Hand-over after the visit: motorised linear slide module

The customer sells motion units from a catalogue to small builders of dispensing and inspection machines, and to labs. They want a single-axis linear slide module, sold without its motor, and expect to sell 1,000 a year.

**What it must do**
- Travel 200 mm between its end-of-travel signals, at up to 500 mm/s, reaching full speed in 0.2 s.
- Push with 170 N continuously.
- Carry 18 kg when level, with the load's centre up to 65 mm above the load face, or 7 kg when upright.
- Return to a position within 0.02 mm.

**What it must fit**
- The buyer's own 100 W servo, in line at one end: 40 mm frame, 30 mm pilot, four M4 screws on a 46 mm circle, shaft 8 x 25 mm. It gives 0.318 N m at 3,000 rpm and 0.95 N m peak. Upright users buy it with a brake.
- A flat machine bed, with M4 screws put in from above. Tooling plates go on with M5 screws and 5 mm dowels. Both hole patterns are ours to publish.
- A space 460 mm long without the motor, 100 mm wide over everything, and 65 mm from bed to load face. No more than 3 kg.

**Signals**
- Both ends and home, for a 24 V controller with NPN inputs. Users must be able to shift them along the travel without opening the unit. A broken lead at either end signal must stop travel.

**Where it works**
- Indoors and dry, but drips and small scraps fall from above. They must not land on the drive or the guide. Nobody hoses it down.
- Users grease the drive with the tooling still mounted.
- Sooner or later someone will run it past its end at full speed with 18 kg on and the motor still pushing. No metal may hit metal.

The designer's answer:

**What the motor leaves me**

At 3,000 rpm and 500 mm/s the carriage must move 10 mm per motor turn. Allowing 0.5 kg for the carriage, the level case needs 18.5 kg x 2.5 m/s² = 46 N. Upright needs 7.5 kg x (9.81 + 2.5) = 92 N, but both lie below the 170 N of push, so the push sizes the drive.

A belt on a 20 mm pulley gives 0.318 / 0.010 = 32 N. Without a reducer that is a fifth of the push. A sliding screw of 10 mm lead at 40 % efficiency gives 80 N, less than half the push. A ball screw at 85 % gives 0.318 x 2π x 0.85 / 0.010 = 170 N, which is the push asked for but leaves nothing for drag; at 90 % it gives 180 N. A 20 mm lead would halve that to 90 N, and a 5 mm lead would halve the speed. I take a bought 12 x 10 rolled ball screw with a flanged nut, guaranteed to reach 90 % and driven directly. Upright motion takes 92 x 0.010 / (2π x 0.90) = 0.16 N m of the 0.318 available. The screw runs back under load, so the upright motor does need its brake.

The screw spans about 320 mm between bearings. With a 9.9 mm root and both ends counted as simple supports, its safe speed is 9.7 x 10⁷ x 9.9 / 320² = 9,400 rpm.

**Getting the load round the cover**

Drips come from above, so the roof must be unbroken. A sealing strip through a top slot would do it, but it adds drag, wear and rollers in the carriage to keep out spray that nobody asked about. I use a fixed cover 52 mm wide and leave an 8.5 mm gap along each side. A 5.5 mm thick slab of the carriage passes out through both gaps and turns up into two wings, which carry the load 2 mm above the cover.

For the guide I want one rail under the screw. Two 7 mm rails with 17 mm blocks beside the 24 mm nut need 58 mm before any clearance. My channel is 49 mm wide, so the module would grow from 88 mm to at least 97, and a second seat would have to be milled parallel. A second block on one rail adds 60 mm and takes the length to 470 mm, past the limit. A single long block on a wide 24 x 8 mm rail is enough. The load's centre is 88.5 mm above the screw, so the 0.2 s ramp asks 45 N x 0.0885 = 4 N m. At peak motor torque the screw gives 540 N. Some of it speeds up the turning parts and the carriage, about 455 N reaches the load, and the moment is 40 N m, against a static rating of 57.

The height follows. The rail seat is at 5.5 mm and the block's top at 19.5. The nut clears the block by 0.5 mm, which puts the screw's axis at 32. The cover's top is at 53.5 and the load face at 55.5.

**A nut that must not fight the guide**

Screw and rail are both stiff, so any error between them becomes drag. Housing and far support stand on lands milled with the rail's seat. Each has one dowel in a round hole and one in a cross slot, so the dowels' pitch doesn't matter. By my estimate this keeps screw and rail parallel within 0.03 mm over the stroke; that needs measuring. The nut sits in a 24.4 mm bore with 0.4 mm of play. It is tightened only once the screw lies in both bearings, by a long driver through four holes in the far support.

The motor end holds the screw axially with a matched pair of 8 x 22 x 7 angular contact bearings. A steel retainer clamps the outer rings; a collar and an M8 x 1 locknut clamp the inner ones. The far bearing, 6 x 17 x 6, floats in its bore. Aluminium outgrows the steel screw by 11.5 x 10⁻⁶ x 320 x 20 = 0.07 mm over 20 degrees, and a second fixed end would turn that into load. A double disc coupling takes up what misalignment the motor brings; it is rated at 1 N m, just above the motor's peak of 0.95. In an overrun the rotor's inertia adds to that peak, so the coupling must still be worked out for it, or a stronger one chosen.

**Running past the end**

Two polyurethane buffers work at each end. A pair gives about 350 N/mm. The moving mass brings ½ x 18.5 x 0.5² = 2.3 J and the motor adds up to 540 N of push, which balances at 5.5 mm. I allow 6 for the turning parts. Metal can first meet after 8 mm: there the heads of the nut's screws reach the driver holes in the far support, with only 0.25 mm to spare around them.

The length now adds up: 74 mm to the retainer's front, a 12 mm buffer, 77 mm of carriage, nut and striker, 210 mm of travel, another 12 mm buffer, 21 mm of support and a 4 mm plate make 410 mm.

**Signals without moving wires**

Three slot sensors stand outside on small brackets in a T-slot, and a thin flag on the near wing passes through them. Nothing electrical moves, so there is no cable chain. The end sensors conduct while lit, so a broken lead reads as an end. The flag gives 201 mm between the end signals and trips each one 4.5 mm before its buffers. Stopping 18.5 kg from full speed in 4.5 mm takes 514 N, nearly all of the 540 N that the motor has, and the turning parts must be stopped too, so a full-speed trip may still touch the buffers. More run-out needs a longer body, for which the 460 mm leaves 50.

**Making a thousand a year**

Base, side panels and cover are 396 mm long with a constant section, about 400 m a year each of base and cover and twice that of panel. They are extruded in 6063-T6, and one die serves both panels. The base then has its underside, seats and runway milled; panels and cover need just their ends and holes. Flange, housing, far support, carriage and end plate are milled from 6061-T6; their bearing seats and registers would need boring even if they were cast. Retainer, collar and locknut are C45. Strikers and flag are laser-cut, brackets punched and bent, and buffers moulded onto steel feet.

**Putting it together**

Rail and block go down first, then the housing with its bearings, then the carriage. The screw slides in from the far end with its nut and far bearing, and the far support follows and is pinned from above. Collar, locknut and coupling go on from the motor end, through the hole in the housing's front wall, and are tightened from above. Then the nut is tightened, and flange, panels, end plate, sensors and cover close the unit. To change the screw, the unit comes off its bed, and the far dowels are punched out from below.

**Against the brief**

- Travel: met, 201 mm. Speed: met, 500 mm/s at 3,000 rpm. Ramp: met, as worked above.
- Push: at 85 % efficiency the screw's 170 N would leave nothing over for the drag of guide, bearings and seals, and the load would get less than it should. The ball screw and its nut are therefore bought to a guaranteed 90 %, perhaps at a higher price: 0.318 x 2π x 0.90 / 0.010 = 180 N, which leaves 10 N for the drag; whether that is enough is to be tested.
- 18 kg level: met, 40 of 57 N m when the motor drives at its peak torque. 7 kg upright: met, 92 of 180 N.
- Repeatability of 0.02 mm: to be tested.
- Motor, bed and tooling fits: met. The motor gets a 30 H7 pilot, four M4 threads on 46 mm and an 8 mm coupling bore; the bed, twelve M4 holes at 34 x 60 mm; the tooling, four M5 threads at 62 x 50 mm and two 5 H7 dowel holes 62 mm apart. Bolting down and clamping the motor's shaft both need tooling and cover off, and the bed screws need the carriage pushed aside. Each M5 thread has only 1.5 mm of wing on either side, the price of narrow wings; what torque that stands must be found before the pattern is published, and the wings widened if it is too little.
- Size: met, 410 x 88 x 55.5 mm. Mass: the parts add up to about 2.7 kg; to be weighed against 3.
- Signals: met, 24 V sensors with NPN outputs, movable from outside and safe with a broken lead.
- Falling drips and scraps: met for a straight fall, since the cover reaches 26 mm from the middle and the guide block 20. A drip that falls between cover and wing lands on the flat slab, one that runs off the cover's edge lands on the base's wall, and either may creep inwards; that is to be tested. Side spray can enter; the brief names only what falls from above, and no hosing, so I fit no strips.
- Greasing: met. An 8 mm port in the back panel lines up with the nut's nipple when the carriage is parked near the motor end.
- Overrun: 6 of 8 mm by calculation, to be tested, not least because the squeezed buffers swell against the parts beside them. With a tall load the crash still exceeds the guide's static moment, so the guide must be inspected afterwards. That stays open: longer, softer buffers or a stronger guide must bring the moment within the rating before release.

One more limit is mine: the rail's screws have only 4.5 mm of thread in the thin floor, so they are tightened to 2 N m and no more.

design.py (build123d, millimetres) builds the pieces and their assembly, and ends with product, the parts list, where each made piece names the folder of its shop programs. Its other words: bodies: what moves as one, the first standing still; joins: how the copies of a body hold; joints: a tree, each at 0 in the pose drawn; stops: copies that meet at the end of a range; couples: gears, screws, belts and cables; order: each copy with the way it comes from, and how far; show: about six seconds of the product at work; stands: false if it is held, hung or bolted down; mounted: what a wall, door or bench holds; part_of: the larger machine; carries: the load of its use; yearly: how many are made in a year; spec: the ratings, loads, sizes and flows of such a product; aside: pushed off its place meanwhile; tools: tool points with their payload; unit: two parts of one bought reducer or screw; tolerances: datums, sizes and fits that matter, by piece. Part 1 of 2:

FILE: design.py
"""Semi-enclosed ball screw slide: 65 wide, 200 stroke, 10 lead, for a 100 W servo in line (sold without it).

x runs from the motor face to the far end, z up from the mounting face; the sensors are on the -y side.
"""

import math
from typing import NamedTuple

from build123d import *


class Metric(NamedTuple):
    d: float
    pitch: float
    clear: float  # clearance hole
    head_d: float  # socket cap head
    head_bore: float  # counterbore for it
    key: float  # hexagon key

    @property
    def core(self):
        return self.d - self.pitch

    @property
    def sink_d(self):  # ISO 10642 countersink
        return 2.24 * self.d

    @property
    def head_depth(self):  # counterbore that just sinks the head
        return self.d + 0.4


M2_5 = Metric(2.5, 0.45, 2.9, 4.5, 5, 2)
M3 = Metric(3, 0.5, 3.4, 5.5, 6, 2.5)
M4 = Metric(4, 0.7, 4.5, 7, 8, 3)
M5 = Metric(5, 0.8, 5.5, 8.5, 10, 4)
DRILL_POINT = 140
RUN_OUT = 2  # pitches of drilled hole under a tap
LEAD_IN = 0.5  # chamfer on seats, spigots and the end plates' rims
EDGE = 0.3  # chamfer on small fits
DIE_R = 0.4  # least corner of an extrusion
HEAD_WAY_D = 7.5  # lets an M4 cap head through

# Body
LENGTH = 410
WIDTH = 65
AXIS_Z = 32
CORE_W = 52  # supports and cover
FLANGE_T = 9
END_PLATE_T = 4
END_PLATE_X = LENGTH - END_PLATE_T
SEAM = 0.5  # base, panels and cover stop short of flange and end plate, which seat on the supports alone
BODY_X = FLANGE_T + SEAM
BODY_L = END_PLATE_X - SEAM - BODY_X
BODY_MID = BODY_X + BODY_L / 2

# Outline of the motor flange and the end plate
PLATE_Z0, PLATE_SHOULDER_Z, PLATE_TOP = 2, 49, 54
CROWN_W = 28
PLATE_FOOT_R, PLATE_R = 1, 2
NOTCH_W, NOTCH_DEPTH, NOTCH_R = 8, 5.5, 3.5  # lets the nut plates into the T-slot

# Motor face: 40 mm frame servo, pilot 30 H7, four M4 on PCD 46, shaft 8 x 25
PILOT_D, PILOT_DEPTH = 30, 4
MOTOR_PCD = 46
MOTOR_SHAFT_D = 8
TUNNEL_D = 24  # room for the coupling
SPIGOT_D, SPIGOT_L, SPIGOT_PLAY = 28, 2, 0.02  # centres the flange on the housing
FLANGE_SCREW_Y, FLANGE_SCREW_DZ, FLANGE_TAP = 18, 9, 9
FLANGE_DOWEL_Y = 22  # clocks the flange

# Dowels, ISO 2338 m6: pressed into a hole reamed 5/32 inch, and located in an H7 hole of the mating piece
DOWEL_D, DOWEL_PRESS_D, DOWEL_L = 4, 3.97, 10
REAM_STOCK, REAM_RUN_OUT = 0.2, 1
PUNCH_WAY_D = round(DOWEL_PRESS_D - REAM_STOCK, 1)  # the far dowels are driven out from below to free the screw
DOWEL_SLOT_L = 5  # each support takes its back dowel in a hole, and its near one in a cross slot, H9 wide
DOWEL_ZONE, BORE_ZONE, LAND_BAND = 0.04, 0.02, 0.03  # dowel holes, bearing seats and lands keep the screw parallel to the rail

# Base: a channel, whose walls stiffen it and carry the panels
BASE_W, CHANNEL_W, WALL_H = 59, 49, 22
BASE_H = 11  # lands for the supports
SEAT_Z, SEAT_PLAY = 5.5, 0.4  # the rail lies against the +y wall
RUNWAY_L, RUNWAY_Z, RUNWAY_R = 310, 7.5, 8.5
MOUNT_FIRST_X, MOUNT_Y, MOUNT_PITCH, MOUNT_COUNT = 42, 17, 60, 6  # the first pair takes the thrust, under the housing
MOUNT_SEAT_Z = RUNWAY_Z - M4.head_depth

# Side panels
PANEL_T = 6.2  # over the T-slot, which stays clear of the supports
PANEL_Z0, PANEL_TOP = 1.2, 38.5
PANEL_WALL, PANEL_RIM, PANEL_RIM_R, PANEL_LAND = 2, 3, 1, 5.4
PANEL_SCREW_INSET, PANEL_SCREW_Z, PANEL_TAP = 8, (7.5, 17.5), 6
SLOT_Z, SLOT_MOUTH = 29.5, 3.4  # T-slot for M3
SLOT_W, SLOT_DEPTH, SLOT_WALL = 6, 3.5, 1.5
GREASE_PORT_D = 8  # in the back panel, for a grease gun's pointed 6 mm nozzle; cover and load stay on

# Cover
COVER_TOP, COVER_EDGE_Z, COVER_LIP_Z = 53.5, 50.3, 47
COVER_WALL, COVER_LAND_W, COVER_LAND_T = 2, 8, 3
COVER_SCREW_X, COVER_SCREW_Y, COVER_TAP = (58, 396), 9, 6

# Bearing housing and far support: one outline, which carries the cover
ROOF_Z = COVER_TOP - COVER_LAND_T
ROOF_W, EAVES_Z = 27, 46.8
HOUSING_L = 58
HOUSING_END = FLANGE_T + HOUSING_L
SUPPORT_L = 21
SUPPORT_X = END_PLATE_X - SUPPORT_L
KEEL_W, KEEL_TOP = CHANNEL_W - 1, WALL_H + 0.5  # the part that stands between the base's walls
DOWEL_Y, HOUSING_DOWEL_X, SUPPORT_DOWEL_X = 16, 61, 388.5
HOUSING_HOLD_X, HOUSING_HOLD_Y = (31.5, 54.5), 17  # hold-down screws
SUPPORT_HOLD_X, SUPPORT_HOLD_Y, SUPPORT_SEAT_Z = 395.5, 16, 33
DOWEL_WAY_D, DOWEL_WAY_Z = 4.5, 18  # the far support slides onto its bearing, and is then pinned from above
FRONT_WALL, POCKET_W, POCKET_Z, POCKET_R = 16, 43, 18.5, 6.5  # open pocket for coupling and locknut
KEY_HOLE_D, KEY_HOLE_DEPTH = 6, 12.5  # over the screw that clamps the motor's shaft
END_SCREW_Y, END_SCREW_DZ, END_TAP = 22, 6, 7

# Fixed end: a sealed pair of 708 angular contact bearings, matched face to face, which has its preload once its rings
# are clamped together: the outer ones by the retainer against a bored shoulder, the inner ones by the locknut
FIXED_BORE, FIXED_OD, FIXED_W = 8, 22, 7
FIXED_SEAT_L = 2 * FIXED_W + 1.5
BEARING_X = (HOUSING_END - FIXED_SEAT_L, HOUSING_END - FIXED_SEAT_L + FIXED_W)
JOURNAL_END = BEARING_X[1] + FIXED_W
SHOULDER_D, SHOULDER_T = 18, 3  # bears on the outer ring only
POCKET_END = BEARING_X[0] - SHOULDER_T
COLLAR_L, RING_OD, RING_BORE = 2, 11.5, 8.1
COLLAR_X = BEARING_X[0] - COLLAR_L
LOCKNUT_D, LOCKNUT_L, LOCKNUT_AF, LOCKNUT_PITCH = 16, 6.5, 14, 1
LOCKNUT_X = COLLAR_X - LOCKNUT_L
PAD_D, PAD_L, SET_SCREW_L = 2.3, 1, 3
RETAINER_W, RETAINER_H, RETAINER_T, RETAINER_R = 42, 27, 6.5, 3
CLAMP_GAP = 0.5  # the retainer never meets the housing: 0.2 is left with the narrowest pair
RETAINER_X = HOUSING_END + CLAMP_GAP
NOSE_D, NOSE_L = FIXED_OD - 0.05, RETAINER_X - JOURNAL_END  # centres the retainer in the seat, and presses the outer ring
RETAINER_BORE, RETAINER_RELIEF = 12.5, 1
RETAINER_SCREW_Y, RETAINER_SCREW_DZ, RETAINER_TAP = 11.5, 8, 8

# Floating end: one 606ZZ bearing, pushed onto its journal and kept there by a DIN 6799 clip
FAR_BORE, FAR_OD, FAR_W = 6, 17, 6
FAR_BEARING_X = SUPPORT_X + 2
CLIP_GROOVE_D, CLIP_OD, CLIP_T = 5, 11, 0.7

# Disc coupling 19 x 27, bored 8 and 6
COUPLING_X, COUPLING_D, COUPLING_L, HUB_L = 15.5, 19, 27, 9
CLAMP_Y, CLAMP_SEAT, CLAMP_SLIT = 6.5, 2.5, 0.8
CLAMP_X = (HUB_L / 2, COUPLING_L - HUB_L / 2)

# Ball screw 12 x 10, right-handed; stock nut SFS1210: body 24, 48.5 long, flange 40 x 30 x 10, four M4 on PCD 32
SCREW_D, LEAD, BALL_D = 12, 10, 2.4
STUB_D = 6
STUB_END = COUPLING_X + COUPLING_L
SCREW_X = STUB_END - HUB_L
THREAD_END = COLLAR_X + 1.5
TRACK_X, TRACK_TURNS = 78, 31  # the track runs out at the far end, where the nut is run on
SCREW_END = FAR_BEARING_X + FAR_W + 3
NUT_D, NUT_BODY_L = 24, 38.5
NUT_FLANGE_D, NUT_FLANGE_AF, NUT_FLANGE_T = 40, 30, 10
NUT_PCD, NUT_HOLE_ANGLE, NUT_TAP = 32, 30, 8.5
NUT_SCREW_Y, NUT_SCREW_DZ = (NUT_PCD / 2 * f(math.radians(NUT_HOLE_ANGLE)) for f in (math.cos, math.sin))
OIL_PORT_D, OIL_PORT_PITCH, OIL_PORT_DEPTH, OIL_WAY_D = 6, 1, 7, 2  # M6, in the flange's rim, toward the back panel
NIPPLE_AF, NIPPLE_H, NIPPLE_THREAD_L = 7, 3, 6  # DIN 3405 funnel nipple

# Wide miniature guide MGW12H: one long block. Static moments of the slide: 57 N m in pitch and yaw, 103 in roll.
# With its centre this high, the 18 kg payload asks 4 N m on a 0.2 s ramp, and 40 at the motor's peak torque
PAYLOAD_RISE = 65  # above the wings, at most
RAIL_W, RAIL_H, RAIL_L, RAIL_PITCH, RAIL_HOLES, RAIL_BORE_DEPTH = 24, 8, 290, 40, 7, 4.5
RACE_Z, RACE_R = 5.5, 1.2
BLOCK_W, BLOCK_L, BLOCK_STEEL_L, BLOCK_Z0, BLOCK_H = 40, 60.4, 45.6, 3.4, 14
BLOCK_SCREW_PITCH, BLOCK_TAP = 28, 3.6

# Carriage
CARRIAGE_X, CARRIAGE_L = 124, 60
WING_IN, WING_OUT, WING_TOP = 27, 35, 55.5
WING_Z0, WING_CHAMFER, WING_EDGE = 40.5, 6, 0.5
LOAD_PITCH, LOAD_TAP, LOAD_DOWEL_D, LOAD_DOWEL_DEPTH = 25, 8, 5, 6  # load face: M5, and H7 between
LOAD_Y = (WING_IN + WING_OUT) / 2
CARRIAGE_W, DECK_Z = CHANNEL_W - 2, 46
CARRIAGE_Z0 = SEAT_Z + BLOCK_H
LIP_H = 2.5  # reference edge for the block
RELIEF_W, RELIEF_H = 10, 4.5  # opens the nut's seat over the block; the bore stays closed at the motor end
BLOCK_SCREW_SEAT = CARRIAGE_Z0 + 3  # the heads lie below the nut, which goes in after them
BOSS_L = 4  # keeps the nut's flange clear of the block's end
NUT_SEAT_D, NUT_SEAT_L = NUT_D + 0.4, NUT_BODY_L + 1.5  # the nut finds the screw's axis before it is tightened
NUT_SEAT_ZONE = 0.15  # its place from the block's seat and the lip
PASSAGE_D = 20  # for the screw
NUT_X = CARRIAGE_X + CARRIAGE_L / 2 + BOSS_L
NIPPLE_X = NUT_X + NUT_FLANGE_T / 2

# Strikers: one on each side of the nut's flange, under its screws; they meet the far buffers
STRIKER_IN, STRIKER_OUT, STRIKER_H, STRIKER_T, STRIKER_R = 9, 25, 25, 3, 1
STRIKER_BEVEL = 6  # clears the base's wall
STRIKER_X = NUT_X + NUT_FLANGE_T

# Buffers: polyurethane, 95 Shore A, 350 N/mm a pair, with 8 mm to give before any metal meets. An overrun with 18 kg
# at full speed and the motor's peak thrust still on takes 6 mm. They are no working stop: such a crash with a tall
# load passes the guide's static moment, and the guide is inspected after it
BUFFER_D, BUFFER_L, BUFFER_TAP = 10, 12, 6
FOOT_D, FOOT_L = 8, 1.5  # bonded in; a button head tightens on it
CARRIAGE_BUFFER_Y, CARRIAGE_BUFFER_Z = 16, 33
FAR_BUFFER_Y, FAR_BUFFER_Z = 20.5, 34
TRAVEL = (
    RETAINER_X + RETAINER_T - (CARRIAGE_X - CARRIAGE_L / 2 - BUFFER_L),
    SUPPORT_X - BUFFER_L - (STRIKER_X + STRIKER_T),
)
RAIL_MID = CARRIAGE_X + sum(TRAVEL) / 2

# Slot sensors (close-mounting type, 5 mm slot) on angle brackets
SENSOR_Y, SHELF_Z = -46, 24
SENSOR_W, SENSOR_H, FORK_T, GAP_W, GAP_DEPTH = 13.6, 15.5, 7, 5, 9
EAR_L, EAR_T, PLUG_L, PLUG_H, SENSOR_HOLE_PITCH = 7, 3, 7.5, 6.2, 7
SENSOR_HOLE_X = -(FORK_T + EAR_L) / 2
BRACKET_W, BRACKET_T, BRACKET_BEND_R, BRACKET_CORNER_R = 20, 1.5, 1, 2
BRACKET_TOP, BRACKET_REACH, SHELF_HOLE_PITCH = 35, 20.5, 12
BRACKET_HOLE_PITCH = 10  # leaves a spanner room at each screw of two brackets side by side
STATIONS = ((114, -1), (134.3, 1), (328, 1))  # limit, home, limit: the bracket's x, and the way the terminals point
NECK_H = 1.3  # collars drawn down from the shelf, which lengthen the sensor's threads
NUT_PLATE_H, NUT_PLATE_T = 5.5, 3

# Flag
FLAG_W, FLAG_T, FLAG_BEND_R, FLAG_CORNER_R = 15, 1, 1, 1
FLAG_TOP, FLAG_STEP_Z, FLAG_BOTTOM = 55, 46, 32.5
FLAG_SCREW_PITCH, FLAG_SCREW_Z = 9, 51
FLAG_REACH = -SENSOR_Y - WING_OUT + FLAG_T / 2

# The side that a hole is drilled from, or that a screw goes in from
TOP, BELOW, MOTOR, FAR, NEAR, BACK = (0, 0, 0), (180, 0, 0), (0, -90, 0), (0, 90, 0), (90, 0, 0), (-90, 0, 0)
DOWNWARD = (Align.CENTER, Align.CENTER, Align.MAX)
UPWARD = (Align.CENTER, Align.CENTER, Align.MIN)
FORWARD = (Align.MIN, Align.CENTER, Align.CENTER)


# ---------------------------------------------------------------- patterns and sections
def spots(points, side=TOP):
    return [Location(point, side) for point in points]


def pairs(xs, y, z):
    """A place on each side of the middle plane, at each x."""
    return [(x, way * y, z) for x in xs for way in (-1, 1)]


def four(x, y, dz):
    """Four places round the screw's axis."""
    return [(x, across * y, AXIS_Z + up * dz) for across in (-1, 1) for up in (-1, 1)]


def row(middle, pitch, count):
    return [middle + (k - (count - 1) / 2) * pitch for k in range(count)]


def both_sides(half):
    """A symmetric section from the corners (y, z, radius) of its +y half."""
    return [*half, *((-y, z, r) for y, z, r in reversed(half))]


def section(corners, x=0):
    """The face across the body at x, through corners (y, z, radius)."""
    with BuildSketch(Plane.YZ.offset(x)) as sketch:
        Polygon(*((y, z) for y, z, _ in corners), align=None)
        for y, z, radius in corners:
            if radius:
                fillet(sketch.vertices().sort_by_distance((y, z, 0))[0], radius)
    return sketch.sketch


def lathe_section(corners):
    """The half section of a round piece along x, through corners (x, diameter)."""
    with BuildSketch() as sketch:
        Polygon(*((x, d / 2) for x, d in corners), align=None)
    return sketch.sketch


MOTOR_HOLE_OFFSET = MOTOR_PCD / 2 * math.cos(math.radians(45))
RAIL_SCREW_X = row(RAIL_MID, RAIL_PITCH, RAIL_HOLES)
RUNWAY_MID = (HOUSING_END + SUPPORT_X) / 2
MOUNT_X = [MOUNT_FIRST_X + k * MOUNT_PITCH for k in range(MOUNT_COUNT)]
PANEL_SCREW_X = (FLANGE_T + PANEL_SCREW_INSET, END_PLATE_X - PANEL_SCREW_INSET)

PLATE_SECTION = both_sides([
    (WIDTH / 2, PLATE_Z0, PLATE_FOOT_R), (WIDTH / 2, PLATE_SHOULDER_Z, PLATE_R), (CROWN_W / 2, PLATE_TOP, PLATE_R)])
END_PLATE_SECTION = both_sides([
    PLATE_SECTION[0],
    (WIDTH / 2, SLOT_Z - NOTCH_W / 2, PLATE_FOOT_R), (WIDTH / 2 - NOTCH_DEPTH, SLOT_Z - NOTCH_W / 2, NOTCH_R),
    (WIDTH / 2 - NOTCH_DEPTH, SLOT_Z + NOTCH_W / 2, NOTCH_R), (WIDTH / 2, SLOT_Z + NOTCH_W / 2, PLATE_FOOT_R),
    *PLATE_SECTION[1:3]])
SUPPORT_SECTION = both_sides([
    (KEEL_W / 2, BASE_H, 0), (KEEL_W / 2, KEEL_TOP, 0), (CORE_W / 2, KEEL_TOP, 0), (CORE_W / 2, EAVES_Z, 0), (ROOF_W / 2, ROOF_Z, 0)])
RETAINER_SECTION = both_sides([(RETAINER_W / 2, way * RETAINER_H / 2, RETAINER_R) for way in (-1, 1)])
STRIKER_SECTION = [
    (y, way * dz, STRIKER_R) for way in (1, -1) for y, dz in [
        (STRIKER_OUT, STRIKER_H / 2 - STRIKER_BEVEL), (STRIKER_OUT - STRIKER_BEVEL, STRIKER_H / 2), (STRIKER_IN, STRIKER_H / 2)][::way]]
WING_RIM = [  # from under the wing, round its outside, to the inner edge of the load face
    (WING_OUT - WING_CHAMFER, WING_Z0), (WING_OUT, WING_Z0 + WING_CHAMFER), (WING_OUT, WING_TOP - WING_EDGE),
    (WING_OUT - WING_EDGE, WING_TOP), (WING_IN + WING_EDGE, WING_TOP)]


def base_section(stock=0):
    """With stock: as extruded, before underside, channel and rail seat are milled."""
    outer, inner, wall = BASE_W / 2, CHANNEL_W / 2 - stock, RAIL_W / 2
    side = [(outer, -stock, 0), (outer, WALL_H, DIE_R), (inner, WALL_H, PANEL_RIM_R), (inner, BASE_H + stock, 0)]
    seat = [(wall - stock, BASE_H + stock, 0), (wall - stock, SEAT_Z + stock, 0),
            (stock - wall - SEAT_PLAY, SEAT_Z + stock, 0), (stock - wall - SEAT_PLAY, BASE_H + stock, 0)]
    return side + seat + both_sides(side)[len(side):]


def panel_section():
    """The show face lies at y = 0 and looks to -y; two lands behind it bear on the base's wall."""
    land, floor, boss = (WIDTH - BASE_W) / 2, SLOT_WALL + SLOT_DEPTH, SLOT_W / 2 + SLOT_WALL
    points = [(0, PANEL_Z0), (PANEL_WALL, PANEL_Z0)]
    for z in PANEL_SCREW_Z:
        low, high = z - PANEL_LAND / 2, z + PANEL_LAND / 2
        points += [(PANEL_WALL, low), (land, low), (land, high), (PANEL_WALL, high)]
    points += [(PANEL_WALL, SLOT_Z - boss), (PANEL_T, SLOT_Z - boss), (PANEL_T, SLOT_Z + boss), (PANEL_RIM, SLOT_Z + boss)]
    slot = [(0, SLOT_MOUTH / 2), (SLOT_WALL, SLOT_MOUTH / 2), (SLOT_WALL, SLOT_W / 2), (floor, SLOT_W / 2)]
    return [*((y, z, DIE_R) for y, z in points),
            (PANEL_RIM, PANEL_TOP, PANEL_RIM_R), (0, PANEL_TOP, PANEL_RIM_R),
            *((y, SLOT_Z + dz, DIE_R) for y, dz in slot), *((y, SLOT_Z - dz, DIE_R) for y, dz in reversed(slot))]


def cover_section():
    """A roof with two lands for its screws, and a lip along each edge."""
    edge, lip = CORE_W / 2, CORE_W / 2 - COVER_WALL
    fall = (COVER_TOP - COVER_EDGE_Z) / (edge - CROWN_W / 2)
    land_in, land_out = COVER_SCREW_Y - COVER_LAND_W / 2, COVER_SCREW_Y + COVER_LAND_W / 2
    inside = COVER_TOP - COVER_WALL
    return both_sides([
        (land_in, inside, DIE_R), (land_in, ROOF_Z, DIE_R), (land_out, ROOF_Z, DIE_R), (land_out, inside, DIE_R),
        (CROWN_W / 2, inside, 0), (lip, inside - fall * (lip - CROWN_W / 2), DIE_R),
        (lip, COVER_LIP_Z + fall * COVER_WALL, DIE_R), (edge, COVER_LIP_Z, DIE_R),
        (edge, COVER_EDGE_Z, PANEL_RIM_R), (CROWN_W / 2, COVER_TOP, PLATE_R)])


# ---------------------------------------------------------------- holes, cut at the current Locations
def drilled(d, depth):
    Cylinder(d / 2, depth, align=DOWNWARD, mode=Mode.SUBTRACT)
    with Locations((0, 0, -depth)):
        Cone(0, d / 2, d / 2 / math.tan(math.radians(DRILL_POINT / 2)), align=DOWNWARD, mode=Mode.SUBTRACT)


def tapped(thread, depth):
    Cylinder(thread.d / 2, depth, align=DOWNWARD, mode=Mode.SUBTRACT)
    drilled(thread.core, depth + RUN_OUT * thread.pitch)


def seat(d, depth, lead_in=LEAD_IN):
    """A flat-bottomed bore with a lead-in."""
    Cylinder(d / 2, depth, align=DOWNWARD, mode=Mode.SUBTRACT)
    Cone(d / 2, d / 2 + lead_in, lead_in, align=DOWNWARD, mode=Mode.SUBTRACT)


def reamed(d, depth):
    seat(d, depth, EDGE)
    drilled(round(d - REAM_STOCK, 1), depth + REAM_RUN_OUT)


def dowel_slot(x, depth):
    """In a support's underside, on the near side: with its lead-in, and the hole that the cutter enters by."""
    mouth = Plane((x, -DOWEL_Y, BASE_H))
    with BuildSketch(mouth) as slot:
        SlotOverall(DOWEL_SLOT_L, DOWEL_D, rotation=90)
    extrude(slot.sketch, depth, mode=Mode.SUBTRACT)
    with BuildSketch(mouth) as lead_in:
        SlotOverall(DOWEL_SLOT_L + 2 * EDGE, DOWEL_D + 2 * EDGE, rotation=90)
    extrude(lead_in.sketch, EDGE, taper=45, mode=Mode.SUBTRACT)
    with Locations(Location(mouth.origin, BELOW)):
        drilled(DOWEL_D - REAM_STOCK, depth + REAM_RUN_OUT)


def countersunk(thread, depth):
    CounterSinkHole(thread.clear / 2, thread.sink_d / 2, depth, 90)


def end_edges(part, end):
    """The rim of the first (0) or last (-1) face along x."""
    return part.faces().filter_by(Plane.YZ).sort_by(Axis.X)[end].outer_wire().edges()


# ---------------------------------------------------------------- frame
def make_base():
    with BuildPart() as base:
        extrude(section(base_section()), BODY_L, dir=(1, 0, 0))
        with BuildSketch(Plane.XY.offset(RUNWAY_Z)):
            with Locations((RUNWAY_MID - BODY_X, 0)):
                RectangleRounded(RUNWAY_L, CHANNEL_W, RUNWAY_R)
        extrude(amount=BASE_H - RUNWAY_Z, mode=Mode.SUBTRACT)
        with Locations(*((x - BODY_X, 0, SEAT_Z) for x in RAIL_SCREW_X)):
            Hole(M4.d / 2)
        with Locations(*pairs([x - BODY_X for x in HOUSING_HOLD_X], HOUSING_HOLD_Y, BASE_H),
                       *pairs([SUPPORT_HOLD_X - BODY_X], SUPPORT_HOLD_Y, BASE_H)):
            Hole(M4.d / 2)
        with Locations(*pairs([HOUSING_DOWEL_X - BODY_X, SUPPORT_DOWEL_X - BODY_X], DOWEL_Y, BASE_H)):
            reamed(DOWEL_PRESS_D, DOWEL_L / 2)
        with Locations(*pairs([SUPPORT_DOWEL_X - BODY_X], DOWEL_Y, BASE_H)):
            Hole(PUNCH_WAY_D / 2)
        with Locations(*pairs([x - BODY_X for x in MOUNT_X], MOUNT_Y, BASE_H)):
            CounterBoreHole(M4.clear / 2, HEAD_WAY_D / 2, BASE_H - MOUNT_SEAT_Z, BASE_H)
        for way, side in ((-1, NEAR), (1, BACK)):
            with Locations(*spots([(x - BODY_X, way * BASE_W / 2, z) for x in PANEL_SCREW_X for z in PANEL_SCREW_Z], side)):
                tapped(M3, PANEL_TAP)
    return base.part


def make_side_panel():
    with BuildPart() as panel:
        extrude(section(panel_section()), BODY_L / 2, both=True)
        with Locations(*spots([(x - BODY_MID, 0, z) for x in PANEL_SCREW_X for z in PANEL_SCREW_Z], NEAR)):
            countersunk(M3, PANEL_T)
    return panel.part


def make_back_panel():
    """A side panel with the grease port; it is fitted end for end."""
    plain = make_side_panel()
    with BuildPart() as panel:
        add(plain)
        with Locations(Location((BODY_MID - NIPPLE_X, 0, AXIS_Z), NEAR)):
            Hole(GREASE_PORT_D / 2)
    return panel.part


def make_cover():
    with BuildPart() as cover:
        extrude(section(cover_section()), BODY_L, dir=(1, 0, 0))
        with Locations(*pairs([x - BODY_X for x in COVER_SCREW_X], COVER_SCREW_Y, COVER_TOP)):
            countersunk(M3, COVER_LAND_T)
    return cover.part


def make_motor_flange():
    with BuildPart() as flange:
        extrude(section(PLATE_SECTION), FLANGE_T, dir=(1, 0, 0))
        chamfer(end_edges(flange, 0) + end_edges(flange, -1), LEAD_IN)
        with BuildSketch(Plane.YZ.offset(FLANGE_T)):
            with Locations((0, AXIS_Z)):
                Circle((SPIGOT_D - SPIGOT_PLAY) / 2)
        extrude(amount=SPIGOT_L)
        chamfer(end_edges(flange, -1), LEAD_IN)
        with Locations(Location((0, 0, AXIS_Z), MOTOR)):
            seat(PILOT_D, PILOT_DEPTH)
            Hole(TUNNEL_D / 2)
        with Locations(*spots(four(0, MOTOR_HOLE_OFFSET, MOTOR_HOLE_OFFSET), MOTOR)):
            Hole(M4.d / 2)
        with Locations(*spots(four(0, FLANGE_SCREW_Y, FLANGE_SCREW_DZ), MOTOR)):
            seat(M4.head_bore, M4.head_depth, EDGE)
            Hole(M4.clear / 2)
        with Locations(Location((FLANGE_T, FLANGE_DOWEL_Y, AXIS_Z), FAR)):
            reamed(DOWEL_D, DOWEL_L / 2 + LEAD_IN)
    return flange.part


def make_end_plate():
    with BuildPart() as plate:
        extrude(section(END_PLATE_SECTION), END_PLATE_T, dir=(1, 0, 0))
        chamfer(end_edges(plate, 0) + end_edges(plate, -1), LEAD_IN)
        with Locations(*spots(four(END_PLATE_T, END_SCREW_Y, END_SCREW_DZ), FAR)):
            countersunk(M3, END_PLATE_T)
    return plate.part


def make_bearing_housing():
    pocket_l = POCKET_END - FLANGE_T - FRONT_WALL
    with BuildPart() as housing:
        extrude(section(SUPPORT_SECTION), HOUSING_L, dir=(1, 0, 0))
        with Locations(Location((0, 0, AXIS_Z), MOTOR)):
            seat(SPIGOT_D, SPIGOT_L + EDGE)
            Hole(TUNNEL_D / 2, FRONT_WALL)
        with Locations(Location((HOUSING_L, 0, AXIS_Z), FAR)):
            seat(FIXED_OD, FIXED_SEAT_L)
            Hole(SHOULDER_D / 2, FIXED_SEAT_L + SHOULDER_T)
        with BuildSketch(Plane.XY.offset(POCKET_Z)):
            with Locations((FRONT_WALL + pocket_l / 2, 0)):
                RectangleRounded(pocket_l, POCKET_W, POCKET_R)
        extrude(amount=ROOF_Z - POCKET_Z, mode=Mode.SUBTRACT)
        with Locations((COUPLING_X + CLAMP_X[0] - FLANGE_T, CLAMP_Y, ROOF_Z)):
            Hole(KEY_HOLE_D / 2, KEY_HOLE_DEPTH)
        with Locations(*pairs([x - FLANGE_T for x in HOUSING_HOLD_X], HOUSING_HOLD_Y, ROOF_Z)):
            CounterBoreHole(M4.clear / 2, HEAD_WAY_D / 2, ROOF_Z - POCKET_Z, ROOF_Z)
        with Locations(*pairs([MOUNT_FIRST_X - FLANGE_T], MOUNT_Y, POCKET_Z)):  # to the base's first mounting holes
            Hole(HEAD_WAY_D / 2, POCKET_Z)
        with Locations(*spots(four(0, FLANGE_SCREW_Y, FLANGE_SCREW_DZ), MOTOR)):
            tapped(M4, FLANGE_TAP)
        with Locations(Location((0, FLANGE_DOWEL_Y, AXIS_Z), MOTOR)):
            reamed(DOWEL_PRESS_D, DOWEL_L / 2)
        with Locations(*spots(four(HOUSING_L, RETAINER_SCREW_Y, RETAINER_SCREW_DZ), FAR)):
            tapped(M3, RETAINER_TAP)
        with Locations(Location((HOUSING_DOWEL_X - FLANGE_T, DOWEL_Y, BASE_H), BELOW)):
            reamed(DOWEL_D, DOWEL_L / 2 + LEAD_IN)
        dowel_slot(HOUSING_DOWEL_X - FLANGE_T, DOWEL_L / 2 + LEAD_IN)
        with Locations(*pairs([COVER_SCREW_X[0] - FLANGE_T], COVER_SCREW_Y, ROOF_Z)):
            tapped(M3, COVER_TAP)
    return housing.part


def make_far_support():
    with BuildPart() as support:
        extrude(section(SUPPORT_SECTION), SUPPORT_L, dir=(1, 0, 0))
        with Locations(Location((0, 0, AXIS_Z), MOTOR)):
            seat(FAR_OD, SUPPORT_L)
        with Locations(*spots(four(SUPPORT_L, NUT_SCREW_Y, NUT_SCREW_DZ), FAR)):  # for the nut's screws and their driver
            seat(HEAD_WAY_D, SUPPORT_L, EDGE)
        with Locations(*spots(pairs([0], FAR_BUFFER_Y, FAR_BUFFER_Z), MOTOR)):
            tapped(M3, BUFFER_TAP)
        with Locations(*spots(four(SUPPORT_L, END_SCREW_Y, END_SCREW_DZ), FAR)):
            tapped(M3, END_TAP)
        with Locations(*pairs([SUPPORT_HOLD_X - SUPPORT_X], SUPPORT_HOLD_Y, ROOF_Z)):
            CounterBoreHole(M4.clear / 2, HEAD_WAY_D / 2, ROOF_Z - SUPPORT_SEAT_Z, ROOF_Z)
        with Locations(Location((SUPPORT_DOWEL_X - SUPPORT_X, DOWEL_Y, BASE_H), BELOW)):
            seat(DOWEL_D, DOWEL_WAY_Z - BASE_H, EDGE)
        dowel_slot(SUPPORT_DOWEL_X - SUPPORT_X, DOWEL_WAY_Z - BASE_H)
        with Locations(*pairs([SUPPORT_DOWEL_X - SUPPORT_X], DOWEL_Y, ROOF_Z)):
            drilled(DOWEL_WAY_D, ROOF_Z - DOWEL_WAY_Z)
        with Locations(*pairs([COVER_SCREW_X[1] - SUPPORT_X], COVER_SCREW_Y, ROOF_Z)):
            tapped(M3, COVER_TAP)
    return support.part


def make_retainer():
    with BuildPart() as retainer:
        extrude(section(RETAINER_SECTION), RETAINER_T, dir=(1, 0, 0))
        with BuildSketch(Plane.YZ):
            Circle(NOSE_D / 2)
        extrude(amount=-NOSE_L)
        chamfer(end_edges(retainer, 0), EDGE)
        with Locations(Location((-NOSE_L, 0, 0), MOTOR)):
            Hole(SHOULDER_D / 2, RETAINER_RELIEF)
            Hole(RETAINER_BORE / 2)
        with Locations(Plane.YZ.offset(RETAINER_T)):
            with GridLocations(2 * RETAINER_SCREW_Y, 2 * RETAINER_SCREW_DZ, 2, 2):
                CounterBoreHole(M3.clear / 2, M3.head_bore / 2, M3.head_depth, RETAINER_T)
    return retainer.part


# ---------------------------------------------------------------- carriage
def make_carriage():
    half, side = CARRIAGE_L / 2, CARRIAGE_W / 2
    outline = both_sides([(y, z, 0) for y, z in [
        (side, CARRIAGE_Z0), (side, WING_Z0), *WING_RIM, (WING_IN, WING_TOP - WING_EDGE), (WING_IN, DECK_Z)]])
    with BuildPart() as carriage:
        extrude(section(outline), half, both=True)
        ends = end_edges(carriage, 0) + end_edges(carriage, -1)
        chamfer([edge for edge in ends if abs(edge.center().Y) > WING_OUT - WING_CHAMFER], WING_EDGE)
        with Locations((0, BLOCK_W / 2, CARRIAGE_Z0)):
            Box(CARRIAGE_L, side - BLOCK_W / 2, LIP_H, align=(Align.CENTER, Align.MIN, Align.MAX))
        chamfer(carriage.edges().filter_by(Axis.X).group_by(Axis.Z)[0].sort_by(Axis.Y)[0], LEAD_IN)
        with Locations((half, 0, (CARRIAGE_Z0 + DECK_Z) / 2)):
            Box(BOSS_L, NUT_FLANGE_D, DECK_Z - CARRIAGE_Z0, align=FORWARD)
        with Locations(Location((half + BOSS_L, 0, AXIS_Z), FAR)):
            seat(NUT_SEAT_D, NUT_SEAT_L)
            Hole(PASSAGE_D / 2)
        with BuildSketch(Plane.XY.offset(CARRIAGE_Z0)):
            with Locations((half + BOSS_L - NUT_SEAT_L / 2, 0)):
                SlotCenterToCenter(NUT_SEAT_L, RELIEF_W)
        extrude(amount=RELIEF_H, mode=Mode.SUBTRACT)
        with Locations(*spots(four(half + BOSS_L, NUT_SCREW_Y, NUT_SCREW_DZ), FAR)):
            tapped(M4, NUT_TAP)
        with Locations(*spots(pairs([-half], CARRIAGE_BUFFER_Y, CARRIAGE_BUFFER_Z), MOTOR)):
            tapped(M3, BUFFER_TAP)
        with Locations(*pairs(row(0, BLOCK_SCREW_PITCH, 2), BLOCK_SCREW_PITCH / 2, DECK_Z)):
            CounterBoreHole(M3.clear / 2, M3.head_bore / 2, DECK_Z - BLOCK_SCREW_SEAT, DECK_Z)
        with Locations(*pairs((-LOAD_PITCH, LOAD_PITCH), LOAD_Y, WING_TOP)):
            tapped(M5, LOAD_TAP)
        with Locations(*pairs([0], LOAD_Y, WING_TOP)):
            reamed(LOAD_DOWEL_D, LOAD_DOWEL_DEPTH)
        with Locations(*spots([(x, -WING_OUT, FLAG_SCREW_Z) for x in row(0, FLAG_SCREW_PITCH, 2)], NEAR)):
            Hole(M2_5.d / 2, WING_OUT - WING_IN)
    return carriage.part


def make_striker():
    with BuildPart() as striker:
        extrude(section(STRIKER_SECTION), STRIKER_T, dir=(1, 0, 0))
        with Locations(*spots([(STRIKER_T, NUT_SCREW_Y, way * NUT_SCREW_DZ) for way in (-1, 1)], FAR)):
            Hole(M4.clear / 2)
    return striker.part


def make_buffer_foot():
    with BuildPart() as foot:
        Cylinder(FOOT_D / 2, FOOT_L, align=UPWARD)
        Hole(M3.clear / 2)
    return foot.part


def make_buffer():
    with BuildPart() as buffer:
        Cylinder(BUFFER_D / 2, BUFFER_L, align=UPWARD)
        fillet(buffer.edges().sort_by(Axis.Z)[-1], LEAD_IN)
        Cylinder(FOOT_D / 2, FOOT_L, align=UPWARD, mode=Mode.SUBTRACT)
        Hole(M3.head_bore / 2)
    return buffer.part


def make_flag():
    inner, outer = FLAG_BEND_R, FLAG_BEND_R + FLAG_T
    outline = [(0, FLAG_TOP, 0), (-FLAG_T, FLAG_TOP, 0), (-FLAG_T, FLAG_STEP_Z, inner),
               (-FLAG_REACH, FLAG_STEP_Z, outer), (-FLAG_REACH, FLAG_BOTTOM, 0), (FLAG_T - FLAG_REACH, FLAG_BOTTOM, 0),
               (FLAG_T - FLAG_REACH, FLAG_STEP_Z - FLAG_T, inner), (0, FLAG_STEP_Z - FLAG_T, outer)]
    with BuildPart() as flag:
        extrude(section(outline), FLAG_W / 2, both=True)
        levels = flag.edges().filter_by(Axis.Y).group_by(Axis.Z)
        fillet(levels[0] + levels[-1], FLAG_CORNER_R)
        with Locations(*spots([(x, 0, FLAG_SCREW_Z) for x in row(0, FLAG_SCREW_PITCH, 2)], NEAR)):
            Hole(M2_5.clear / 2, FLAG_T)
    return flag.part


# ---------------------------------------------------------------- on the screw
def make_collar():
    with BuildPart() as collar:
        with BuildSketch(Plane.YZ):
            Circle(RING_OD / 2)
        extrude(amount=COLLAR_L)
        with Locations(Location((COLLAR_L, 0, 0), FAR)):
            seat(RING_BORE, COLLAR_L, EDGE)
    return collar.part


def make_locknut():
    with BuildPart() as nut:
        with BuildSketch(Plane.YZ):
            Circle(LOCKNUT_D / 2)
        extrude(amount=LOCKNUT_L)
        chamfer(nut.edges().filter_by(GeomType.CIRCLE), LEAD_IN)
        Box(LOCKNUT_L, LOCKNUT_AF, LOCKNUT_D, align=FORWARD, mode=Mode.INTERSECT)
        with Locations(Location((LOCKNUT_L, 0, 0), FAR)):
            seat(FIXED_BORE, LOCKNUT_L, EDGE)  # M8 x 1
        with Locations((LOCKNUT_L / 2, 0, LOCKNUT_D / 2)):
            Hole(M3.d / 2, LOCKNUT_D / 2)
    return nut.part


def make_lock_pad():
    with BuildPart() as pad:
        Cylinder(PAD_D / 2, PAD_L, align=UPWARD)
    return pad.part


# ---------------------------------------------------------------- sensor mounts
def make_sensor_bracket():
    under = SHELF_Z - BRACKET_T
    outline = [(0, BRACKET_TOP, 0), (-BRACKET_T, BRACKET_TOP, 0), (-BRACKET_T, SHELF_Z, BRACKET_BEND_R),
               (-BRACKET_REACH, SHELF_Z, 0), (-BRACKET_REACH, under, 0), (0, under, BRACKET_BEND_R + BRACKET_T)]
    with BuildPart() as bracket:
        extrude(section(outline), BRACKET_W / 2, both=True)
        fillet(bracket.edges().filter_by(Axis.Y).group_by(Axis.Z)[-1], BRACKET_CORNER_R)
        fillet(bracket.edges().filter_by(Axis.Z).group_by(Axis.Y)[0], BRACKET_CORNER_R / 2)
        with Locations(*spots([(x, 0, SLOT_Z) for x in row(0, BRACKET_HOLE_PITCH, 2)], NEAR)):
            Hole(M3.clear / 2, BRACKET_T)
        with Locations((0, SENSOR_Y + WIDTH / 2, under)):  # a pair at each end, for a sensor either way round
            with GridLocations(SHELF_HOLE_PITCH, SENSOR_HOLE_PITCH, 2, 2):
                Cylinder((M3.d + BRACKET_T) / 2, NECK_H, align=DOWNWARD)
                Hole(M3.d / 2)
    return bracket.part


def make_nut_plate():
    with BuildPart() as plate:
        Box(BRACKET_W, NUT_PLATE_H, NUT_PLATE_T, align=DOWNWARD)
        with GridLocations(BRACKET_HOLE_PITCH, 0, 2, 1):
            Hole(M3.d / 2)
    return plate.part


# ---------------------------------------------------------------- bought units
def make_guide_rail():
    with BuildPart() as rail:
        with BuildSketch(Plane.YZ) as profile:
            Rectangle(RAIL_W, RAIL_H, align=(Align.CENTER, Align.MIN))
            chamfer(profile.vertices(), LEAD_IN)
            with Locations((-RAIL_W / 2, RACE_Z), (RAIL_W / 2, RACE_Z)):
                Circle(RACE_R, mode=Mode.SUBTRACT)
        extrude(amount=RAIL_L / 2, both=True)
        with Locations(*((x - RAIL_MID, 0, RAIL_H) for x in RAIL_SCREW_X)):
            CounterBoreHole(M4.clear / 2, M4.head_bore / 2, RAIL_BORE_DEPTH, RAIL_H)
    return rail.part


def make_guide_block():
    cap_step, play = 0.4, 0.05
    with BuildPart() as block:
        with Locations((0, 0, BLOCK_Z0)):
            Box(BLOCK_STEEL_L, BLOCK_W, BLOCK_H - BLOCK_Z0, align=UPWARD)
            chamfer(block.edges().filter_by(Axis.X), EDGE)
            Box(BLOCK_L, BLOCK_W - 2 * cap_step, BLOCK_H - BLOCK_Z0 - cap_step, align=UPWARD)  # end caps and seals
        with BuildSketch(Plane.YZ):
            Rectangle(RAIL_W + 2 * play, RAIL_H + cap_step, align=(Align.CENTER, Align.MIN))
            with Locations((-RAIL_W / 2, RACE_Z), (RAIL_W / 2, RACE_Z)):
                Circle(RACE_R - play, mode=Mode.SUBTRACT)  # the rows of balls
        extrude(amount=BLOCK_L / 2, both=True, mode=Mode.SUBTRACT)
        with Locations(*pairs(row(0, BLOCK_SCREW_PITCH, 2), BLOCK_SCREW_PITCH / 2, BLOCK_H)):
            Hole(M3.d / 2, BLOCK_TAP)
    return block.part


def make_ball_screw():
    clip_x = FAR_BEARING_X + FAR_W
    steps = [(SCREW_X, STUB_D - 2 * LEAD_IN), (SCREW_X + LEAD_IN, STUB_D), (STUB_END, STUB_D),
             (STUB_END, FIXED_BORE - 2 * LEAD_IN), (STUB_END + LEAD_IN, FIXED_BORE), (JOURNAL_END, FIXED_BORE),
             (JOURNAL_END, RING_OD), (TRACK_X - 3, RING_OD), (TRACK_X - 2.5, SCREW_D),
             (SUPPORT_X - 2, SCREW_D), (SUPPORT_X, FAR_BORE + 2.5), (FAR_BEARING_X, FAR_BORE + 2.5),
             (FAR_BEARING_X, FAR_BORE), (clip_x, FAR_BORE), (clip_x, CLIP_GROOVE_D),
             (clip_x + CLIP_T + 0.05, CLIP_GROOVE_D), (clip_x + CLIP_T + 0.05, FAR_BORE),
             (SCREW_END - LEAD_IN, FAR_BORE), (SCREW_END, FAR_BORE - 2 * LEAD_IN)]
    pitch_r = SCREW_D / 2 + 0.15
    with BuildPart() as turn:  # one turn of the ball track
        with BuildLine() as path:
            Helix(LEAD, LEAD, pitch_r, direction=(1, 0, 0))
        with BuildSketch(Plane(path.line @ 0, z_dir=path.line % 0)):
            Circle(BALL_D / 2)
        sweep(is_frenet=True)
    with BuildPart() as screw:
        revolve(lathe_section([(x - SCREW_X, d) for x, d in [(SCREW_X, 0), *steps, (SCREW_END, 0)]]), Axis.X)
        with Locations(*((TRACK_X - SCREW_X + k * LEAD, 0, 0) for k in range(TRACK_TURNS))):
            add(turn.part, mode=Mode.SUBTRACT)
    return screw.part


def make_ball_nut():
    with BuildPart() as nut:
        with BuildSketch(Plane.YZ):
            Circle(NUT_D / 2)
        extrude(amount=-NUT_BODY_L)
        chamfer(end_edges(nut, 0), LEAD_IN)
        with BuildSketch(Plane.YZ):
            Circle(NUT_FLANGE_D / 2)
            Rectangle(NUT_FLANGE_D + 1, NUT_FLANGE_AF, mode=Mode.INTERSECT)
            with GridLocations(2 * NUT_SCREW_Y, 2 * NUT_SCREW_DZ, 2, 2):
                Circle(M4.clear / 2, mode=Mode.SUBTRACT)
        extrude(amount=NUT_FLANGE_T)
        with Locations(Location((NUT_FLANGE_T, 0, 0), FAR)):
            Hole(SCREW_D / 2 + 0.05)
        with Locations(Location((NUT_FLANGE_T / 2, NUT_FLANGE_D / 2, 0), BACK)):
            Hole(OIL_PORT_D / 2, OIL_PORT_DEPTH)
            Hole(OIL_WAY_D / 2, NUT_FLANGE_D / 2)
    return nut.part


def make_grease_nipple():
    funnel_d = 5
    with BuildPart() as nipple:
        with BuildSketch():
            RegularPolygon(NIPPLE_AF / 2, 6, major_radius=False)
        extrude(amount=NIPPLE_H)
        Cylinder(OIL_PORT_D / 2, NIPPLE_THREAD_L, align=DOWNWARD)
        with Locations((0, 0, NIPPLE_H)):
            CounterSinkHole(OIL_WAY_D / 2, funnel_d / 2, counter_sink_angle=120)
    return nipple.part


def race_d(bore, outside):
    """Where a bearing's inner ring ends."""
    return bore + 0.28 * (outside - bore)


def make_inner_ring(bore, outside, width):
    with BuildPart() as inner:
        race = race_d(bore, outside)
        revolve(lathe_section([(0, bore), (width, bore), (width, race), (0, race)]), Axis.X)
    return inner.part


def make_outer_ring(bore, outside, width):
    """With the balls, the cage and the seals or shields, which stand back from its faces."""
    race, land = race_d(bore, outside) + 0.1, outside - 0.28 * (outside - bore)
    with BuildPart() as outer:
        revolve(lathe_section([(EDGE, race), (width - EDGE, race), (width - EDGE, land), (width, land),
                               (width, outside), (0, outside), (0, land), (EDGE, land)]), Axis.X)
        chamfer(outer.edges().filter_by(GeomType.CIRCLE).group_by(SortBy.RADIUS)[-1], EDGE)
    return outer.part


def make_clip():
    with BuildPart() as clip:
        with BuildSketch():
            Circle(CLIP_OD / 2)
            Circle(CLIP_GROOVE_D / 2, mode=Mode.SUBTRACT)
            Rectangle(CLIP_OD, 0.82 * CLIP_GROOVE_D, align=(Align.MIN, Align.CENTER), mode=Mode.SUBTRACT)
        extrude(amount=CLIP_T)
    return clip.part


def make_coupling():
    gap, disc_t, post_d, post_r = 2, 0.6, 3.5, 7
    with BuildPart() as coupling:
        with BuildSketch(Plane.YZ) as blank:
            Circle(COUPLING_D / 2)
        extrude(amount=COUPLING_L)
        chamfer(coupling.edges().filter_by(GeomType.CIRCLE), EDGE)
        for start, angle in ((HUB_L, 0), (COUPLING_L - HUB_L - gap, 90)):  # disc packs between hubs and middle ring
            with Locations((start, 0, 0)):
                Box(gap, COUPLING_D, COUPLING_D, align=FORWARD, mode=Mode.SUBTRACT)
            middle = Plane.YZ.offset(start + gap / 2)
            with BuildSketch(middle):
                add(blank.sketch_local)
            extrude(amount=disc_t / 2, both=True)
            for way in (-1, 1):
                with BuildSketch(middle):
                    with PolarLocations(post_r, 2, angle + 45 * way):
                        Circle(post_d / 2)
                extrude(amount=way * gap / 2)
        with Locations(Location((0, 0, 0), MOTOR)):
            Hole(MOTOR_SHAFT_D / 2, COUPLING_L - HUB_L)
            Hole(STUB_D / 2)
        with Locations(*((x, 0, 0) for x in CLAMP_X)):
            Box(HUB_L, COUPLING_D, CLAMP_SLIT, align=(Align.CENTER, Align.MIN, Align.CENTER), mode=Mode.SUBTRACT)
        with Locations(*((x, CLAMP_Y, CLAMP_SEAT) for x in CLAMP_X)):
            Cylinder(M2_5.head_bore / 2, COUPLING_D / 2, align=UPWARD, mode=Mode.SUBTRACT)
            Hole(M2_5.clear / 2, CLAMP_SEAT)
            Hole(M2_5.d / 2)
    return coupling.part


def make_slot_sensor():
    """The beam crosses the fork at x = 0; the four terminals, at 2.54 pitch, point to +x."""
    pin_l, pin_z, guard_l, hole_d = 6.2, 4.6, 3.5, 3.5
    stand = (Align.MIN, Align.CENTER, Align.MIN)
    with BuildPart() as sensor:
        Box(FORK_T, SENSOR_W, SENSOR_H, align=UPWARD)
        with Locations((0, 0, SENSOR_H)):
            Box(FORK_T, GAP_W, GAP_DEPTH, align=DOWNWARD, mode=Mode.SUBTRACT)
        chamfer(sensor.edges().group_by(Axis.Z)[-1], EDGE)
        with Locations((-FORK_T / 2 - EAR_L, 0, 0)):
            Box(EAR_L, SENSOR_W, EAR_T, align=stand)
        with Locations((FORK_T / 2, 0, 0)):
            Box(PLUG_L, SENSOR_W, PLUG_H, align=stand)
        with Locations((FORK_T / 2 + PLUG_L, 0, 0)):
            Box(guard_l, SENSOR_W - 2, 0.8, align=stand)  # keys the plug
        with Locations(*((FORK_T / 2 + PLUG_L, y, pin_z) for y in row(0, 2.54, 4))):
            Box(pin_l, 0.8, 0.4, align=FORWARD)
        with Locations(*pairs([SENSOR_HOLE_X], SENSOR_HOLE_PITCH / 2, EAR_T)):
            Hole(hole_d / 2)
    return sensor.part


# ---------------------------------------------------------------- standard parts
def shank(thread, length):
    Cylinder(thread.d / 2, length, align=DOWNWARD)


def socket(across_flats, top, depth):
    with BuildSketch(Plane.XY.offset(top)) as hexagon:
        RegularPolygon(across_flats / 2, 6, major_radius=False)
    extrude(hexagon.sketch, -depth, mode=Mode.SUBTRACT)


def make_cap_screw(thread, length):
    with BuildPart() as screw:
        shank(thread, length)
        Cylinder(thread.head_d / 2, thread.d, align=UPWARD)
        ends = screw.edges().filter_by(GeomType.CIRCLE).sort_by(Axis.Z)
        chamfer([ends[0], ends[-1]], thread.d / 10)
        socket(thread.key, thread.d, 0.55 * thread.d)
    return screw.part


def make_countersunk_screw(thread, length):
    with BuildPart() as screw:
        shank(thread, length)
        chamfer(screw.edges().sort_by(Axis.Z)[0], thread.d / 10)
        Cone(thread.d / 2, thread.sink_d / 2, (thread.sink_d - thread.d) / 2, align=DOWNWARD)
        socket(thread.key - 0.5, 0, 0.45 * thread.d)
    return screw.part

def make_button_screw(thread, length):
    rim, height = 0.95 * thread.d, 0.55 * thread.d
    with BuildPart() as screw:
        with BuildSketch(Plane.XZ):
            with BuildLine():
                Polyline((0.4 * rim, height), (0, height), (0, 0), (rim, 0), (rim, 0.15 * height))
                RadiusArc((rim, 0.15 * height), (0.4 * rim, height), -rim)
            make_face()
        revolve(axis=Axis.Z)
        shank(thread, length)
        chamfer(screw.edges().sort_by(Axis.Z)[0], thread.d / 10)
        socket(thread.key - 0.5, height, 0.7 * height)
    return screw.part


def make_hexagon_screw(thread, length):
    with BuildPart() as screw:
        with BuildSketch():
            RegularPolygon(thread.head_d / 2, 6, major_radius=False)
        extrude(amount=2 / 3 * thread.d)
        shank(thread, length)
        chamfer(screw.edges().sort_by(Axis.Z)[0], thread.d / 10)
    return screw.part


def make_set_screw():
    with BuildPart() as screw:
        shank(M3, SET_SCREW_L)
        chamfer(screw.edges().sort_by(Axis.Z)[0], 0.35)
        socket(1.5, 0, 1.2)
    return screw.part


def make_dowel():
    with BuildPart() as dowel:
        Cylinder(DOWEL_D / 2, DOWEL_L, align=UPWARD)
        chamfer(dowel.edges().filter_by(GeomType.CIRCLE), DOWEL_D / 10)
    return dowel.part


# ---------------------------------------------------------------- assembly
def on_axis(x):
    return Location((x, 0, AXIS_Z))


def copies(piece, points, side=TOP):
    return [place * piece for place in spots(points, side)]


if __name__ == "__main__":
    striker, dowel = make_striker(), make_dowel()
    bracket, nut_plate, sensor = make_sensor_bracket(), make_nut_plate(), make_slot_sensor()
    fixed, far = (FIXED_BORE, FIXED_OD, FIXED_W), (FAR_BORE, FAR_OD, FAR_W)
    fixed_inner, fixed_outer = make_inner_ring(*fixed), make_outer_ring(*fixed)
    panel_screw = make_countersunk_screw(M3, 8)
    carriage_face, lock_x = CARRIAGE_X - CARRIAGE_L / 2, LOCKNUT_X + LOCKNUT_L / 2
    buffers = pairs([carriage_face], CARRIAGE_BUFFER_Y, CARRIAGE_BUFFER_Z) + pairs([SUPPORT_X], FAR_BUFFER_Y, FAR_BUFFER_Z)
    bracket_holes = [x for middle, _ in STATIONS for x in row(middle, BRACKET_HOLE_PITCH, 2)]
    ears = [(x - way * SHELF_HOLE_PITCH / 2, way) for x, way in STATIONS]

    assembly = Compound(children=[
        Location((BODY_X, 0, 0)) * make_base(),  # Base-1
        Location((BODY_MID, -WIDTH / 2, 0)) * make_side_panel(),  # Side panel-1
        Location((BODY_MID, WIDTH / 2, 0), (0, 0, 180)) * make_back_panel(),  # Back panel-1
        Location((BODY_X, 0, 0)) * make_cover(),  # Cover-1
        Location((0, 0, 0)) * make_motor_flange(),  # Motor flange-1
        Location((END_PLATE_X, 0, 0)) * make_end_plate(),  # End plate-1
        Location((FLANGE_T, 0, 0)) * make_bearing_housing(),  # Bearing housing-1
        Location((SUPPORT_X, 0, 0)) * make_far_support(),  # Far support-1
        on_axis(RETAINER_X) * make_retainer(),  # Retainer-1
        Location((RAIL_MID, 0, SEAT_Z)) * make_guide_rail(),  # Guide rail-1
        Location((CARRIAGE_X, 0, SEAT_Z)) * make_guide_block(),  # Guide block-1
        Location((CARRIAGE_X, 0, 0)) * make_carriage(),  # Carriage-1
        Location((CARRIAGE_X, -WING_OUT, 0)) * make_flag(),  # Flag-1
        on_axis(SCREW_X) * make_ball_screw(),  # Ball screw-1
        on_axis(NUT_X) * make_ball_nut(),  # Ball nut-1
        Location((NIPPLE_X, NUT_FLANGE_D / 2, AXIS_Z), BACK) * make_grease_nipple(),  # Grease nipple-1
        *[Location((STRIKER_X, 0, AXIS_Z), (angle, 0, 0)) * striker for angle in (180, 0)],  # Striker
        *[on_axis(x) * fixed_outer for x in BEARING_X],  # Fixed bearing outer ring
        *[on_axis(x) * fixed_inner for x in BEARING_X],  # Fixed bearing inner ring
        on_axis(COLLAR_X) * make_collar(),  # Collar-1
        on_axis(LOCKNUT_X) * make_locknut(),  # Locknut-1
        Location((lock_x, 0, AXIS_Z + FIXED_BORE / 2)) * make_lock_pad(),  # Lock pad-1
        Location((lock_x, 0, AXIS_Z + FIXED_BORE / 2 + PAD_L + SET_SCREW_L)) * make_set_screw(),  # Set screw-1
        on_axis(COUPLING_X) * make_coupling(),  # Coupling-1
        on_axis(FAR_BEARING_X) * make_outer_ring(*far),  # Far bearing outer ring-1
        on_axis(FAR_BEARING_X) * make_inner_ring(*far),  # Far bearing inner ring-1
        Location((FAR_BEARING_X + FAR_W, 0, AXIS_Z), FAR) * make_clip(),  # Clip-1
        *copies(make_buffer(), buffers, MOTOR),  # Buffer
        *copies(make_buffer_foot(), buffers, MOTOR),  # Buffer foot
        *copies(bracket, [(x, -WIDTH / 2, 0) for x, _ in STATIONS]),  # Sensor bracket
        *copies(nut_plate, [(x, SLOT_WALL - WIDTH / 2, SLOT_Z) for x, _ in STATIONS], NEAR),  # Nut plate
        *[Location((x - way * SENSOR_HOLE_X, SENSOR_Y, SHELF_Z), (0, 0, 90 - 90 * way)) * sensor for x, way in ears],  # Slot sensor
        *copies(dowel, pairs((HOUSING_DOWEL_X, SUPPORT_DOWEL_X), DOWEL_Y, BASE_H - DOWEL_L / 2)),  # Dowel
        Location((FLANGE_T - DOWEL_L / 2, FLANGE_DOWEL_Y, AXIS_Z), FAR) * dowel,  # Dowel-5
        *copies(make_cap_screw(M4, 8), [(x, 0, SEAT_Z + RAIL_H - RAIL_BORE_DEPTH) for x in RAIL_SCREW_X]),  # Rail screw
        *copies(make_cap_screw(M4, 16), pairs(HOUSING_HOLD_X, HOUSING_HOLD_Y, POCKET_Z)),  # Housing screw
        *copies(make_cap_screw(M4, 30), pairs([SUPPORT_HOLD_X], SUPPORT_HOLD_Y, SUPPORT_SEAT_Z)),  # Support screw
        *copies(make_cap_screw(M4, 12), four(M4.head_depth, FLANGE_SCREW_Y, FLANGE_SCREW_DZ), MOTOR),  # Flange screw
        *copies(make_cap_screw(M3, 10), four(RETAINER_X + RETAINER_T - M3.head_depth, RETAINER_SCREW_Y, RETAINER_SCREW_DZ), FAR),  # Retainer screw
        *copies(make_cap_screw(M4, 20), four(STRIKER_X + STRIKER_T, NUT_SCREW_Y, NUT_SCREW_DZ), FAR),  # Nut screw
        *copies(make_cap_screw(M3, 6), pairs(row(CARRIAGE_X, BLOCK_SCREW_PITCH, 2), BLOCK_SCREW_PITCH / 2, BLOCK_SCREW_SEAT)),  # Block screw
        *copies(make_button_screw(M3, 6), [(x - FOOT_L, y, z) for x, y, z in buffers], MOTOR),  # Buffer screw
        *copies(make_cap_screw(M2_5, 8), [(COUPLING_X + x, CLAMP_Y, AXIS_Z + CLAMP_SEAT) for x in CLAMP_X]),  # Clamp screw
        *copies(panel_screw, [(x, -WIDTH / 2, z) for x in PANEL_SCREW_X for z in PANEL_SCREW_Z], NEAR),  # Panel screw
        *copies(panel_screw, [(x, WIDTH / 2, z) for x in PANEL_SCREW_X for z in PANEL_SCREW_Z], BACK),  # Panel screw
        *copies(make_countersunk_screw(M3, 10), four(LENGTH, END_SCREW_Y, END_SCREW_DZ), FAR),  # End plate screw
        *copies(make_countersunk_screw(M3, 8), pairs(COVER_SCREW_X, COVER_SCREW_Y, COVER_TOP)),  # Cover screw
        *copies(make_hexagon_screw(M3, 6), [(x, -WIDTH / 2 - BRACKET_T, SLOT_Z) for x in bracket_holes], NEAR),  # Bracket screw
        *copies(make_button_screw(M3, 6), [(x, y, SHELF_Z + EAR_T) for x, _ in ears for y in row(SENSOR_Y, SENSOR_HOLE_PITCH, 2)]),  # Sensor screw
        *copies(make_button_screw(M2_5, 6), [(x, -WING_OUT - FLAG_T, FLAG_SCREW_Z) for x in row(CARRIAGE_X, FLAG_SCREW_PITCH, 2)], NEAR),  # Flag screw
    ])


# ---------------------------------------------------------------- product
def named(piece, first, last=None):
    """The copies 1 to first, or first to last."""
    return [f"{piece}-{k}" for k in (range(first, last + 1) if last else range(1, first + 1))]


def put(copies, way, travel):
    return {"put": [copies] if isinstance(copies, str) else copies, "from": way, "travel": travel}


def thread(size, pitch, start, end, male=False):
    return {"male": male, "d": size, "pitch": pitch, "from": list(start), "to": list(end)}


def h7(at, zone):
    return {"at": list(at), "size": "H7", "position": zone}


def support_tolerances(dowel_x, seat_x):
    """The bearing seat is placed from the underside, the dowel hole and the slot's flank."""
    z = BASE_H + DOWEL_L / 4
    return {"general": "ISO 2768-mK", "datums": [[dowel_x, 0, BASE_H], [dowel_x, DOWEL_Y, z], [dowel_x + DOWEL_D / 2, -DOWEL_Y, z]],
            "features": [h7((seat_x, 0, AXIS_Z), BORE_ZONE)]}
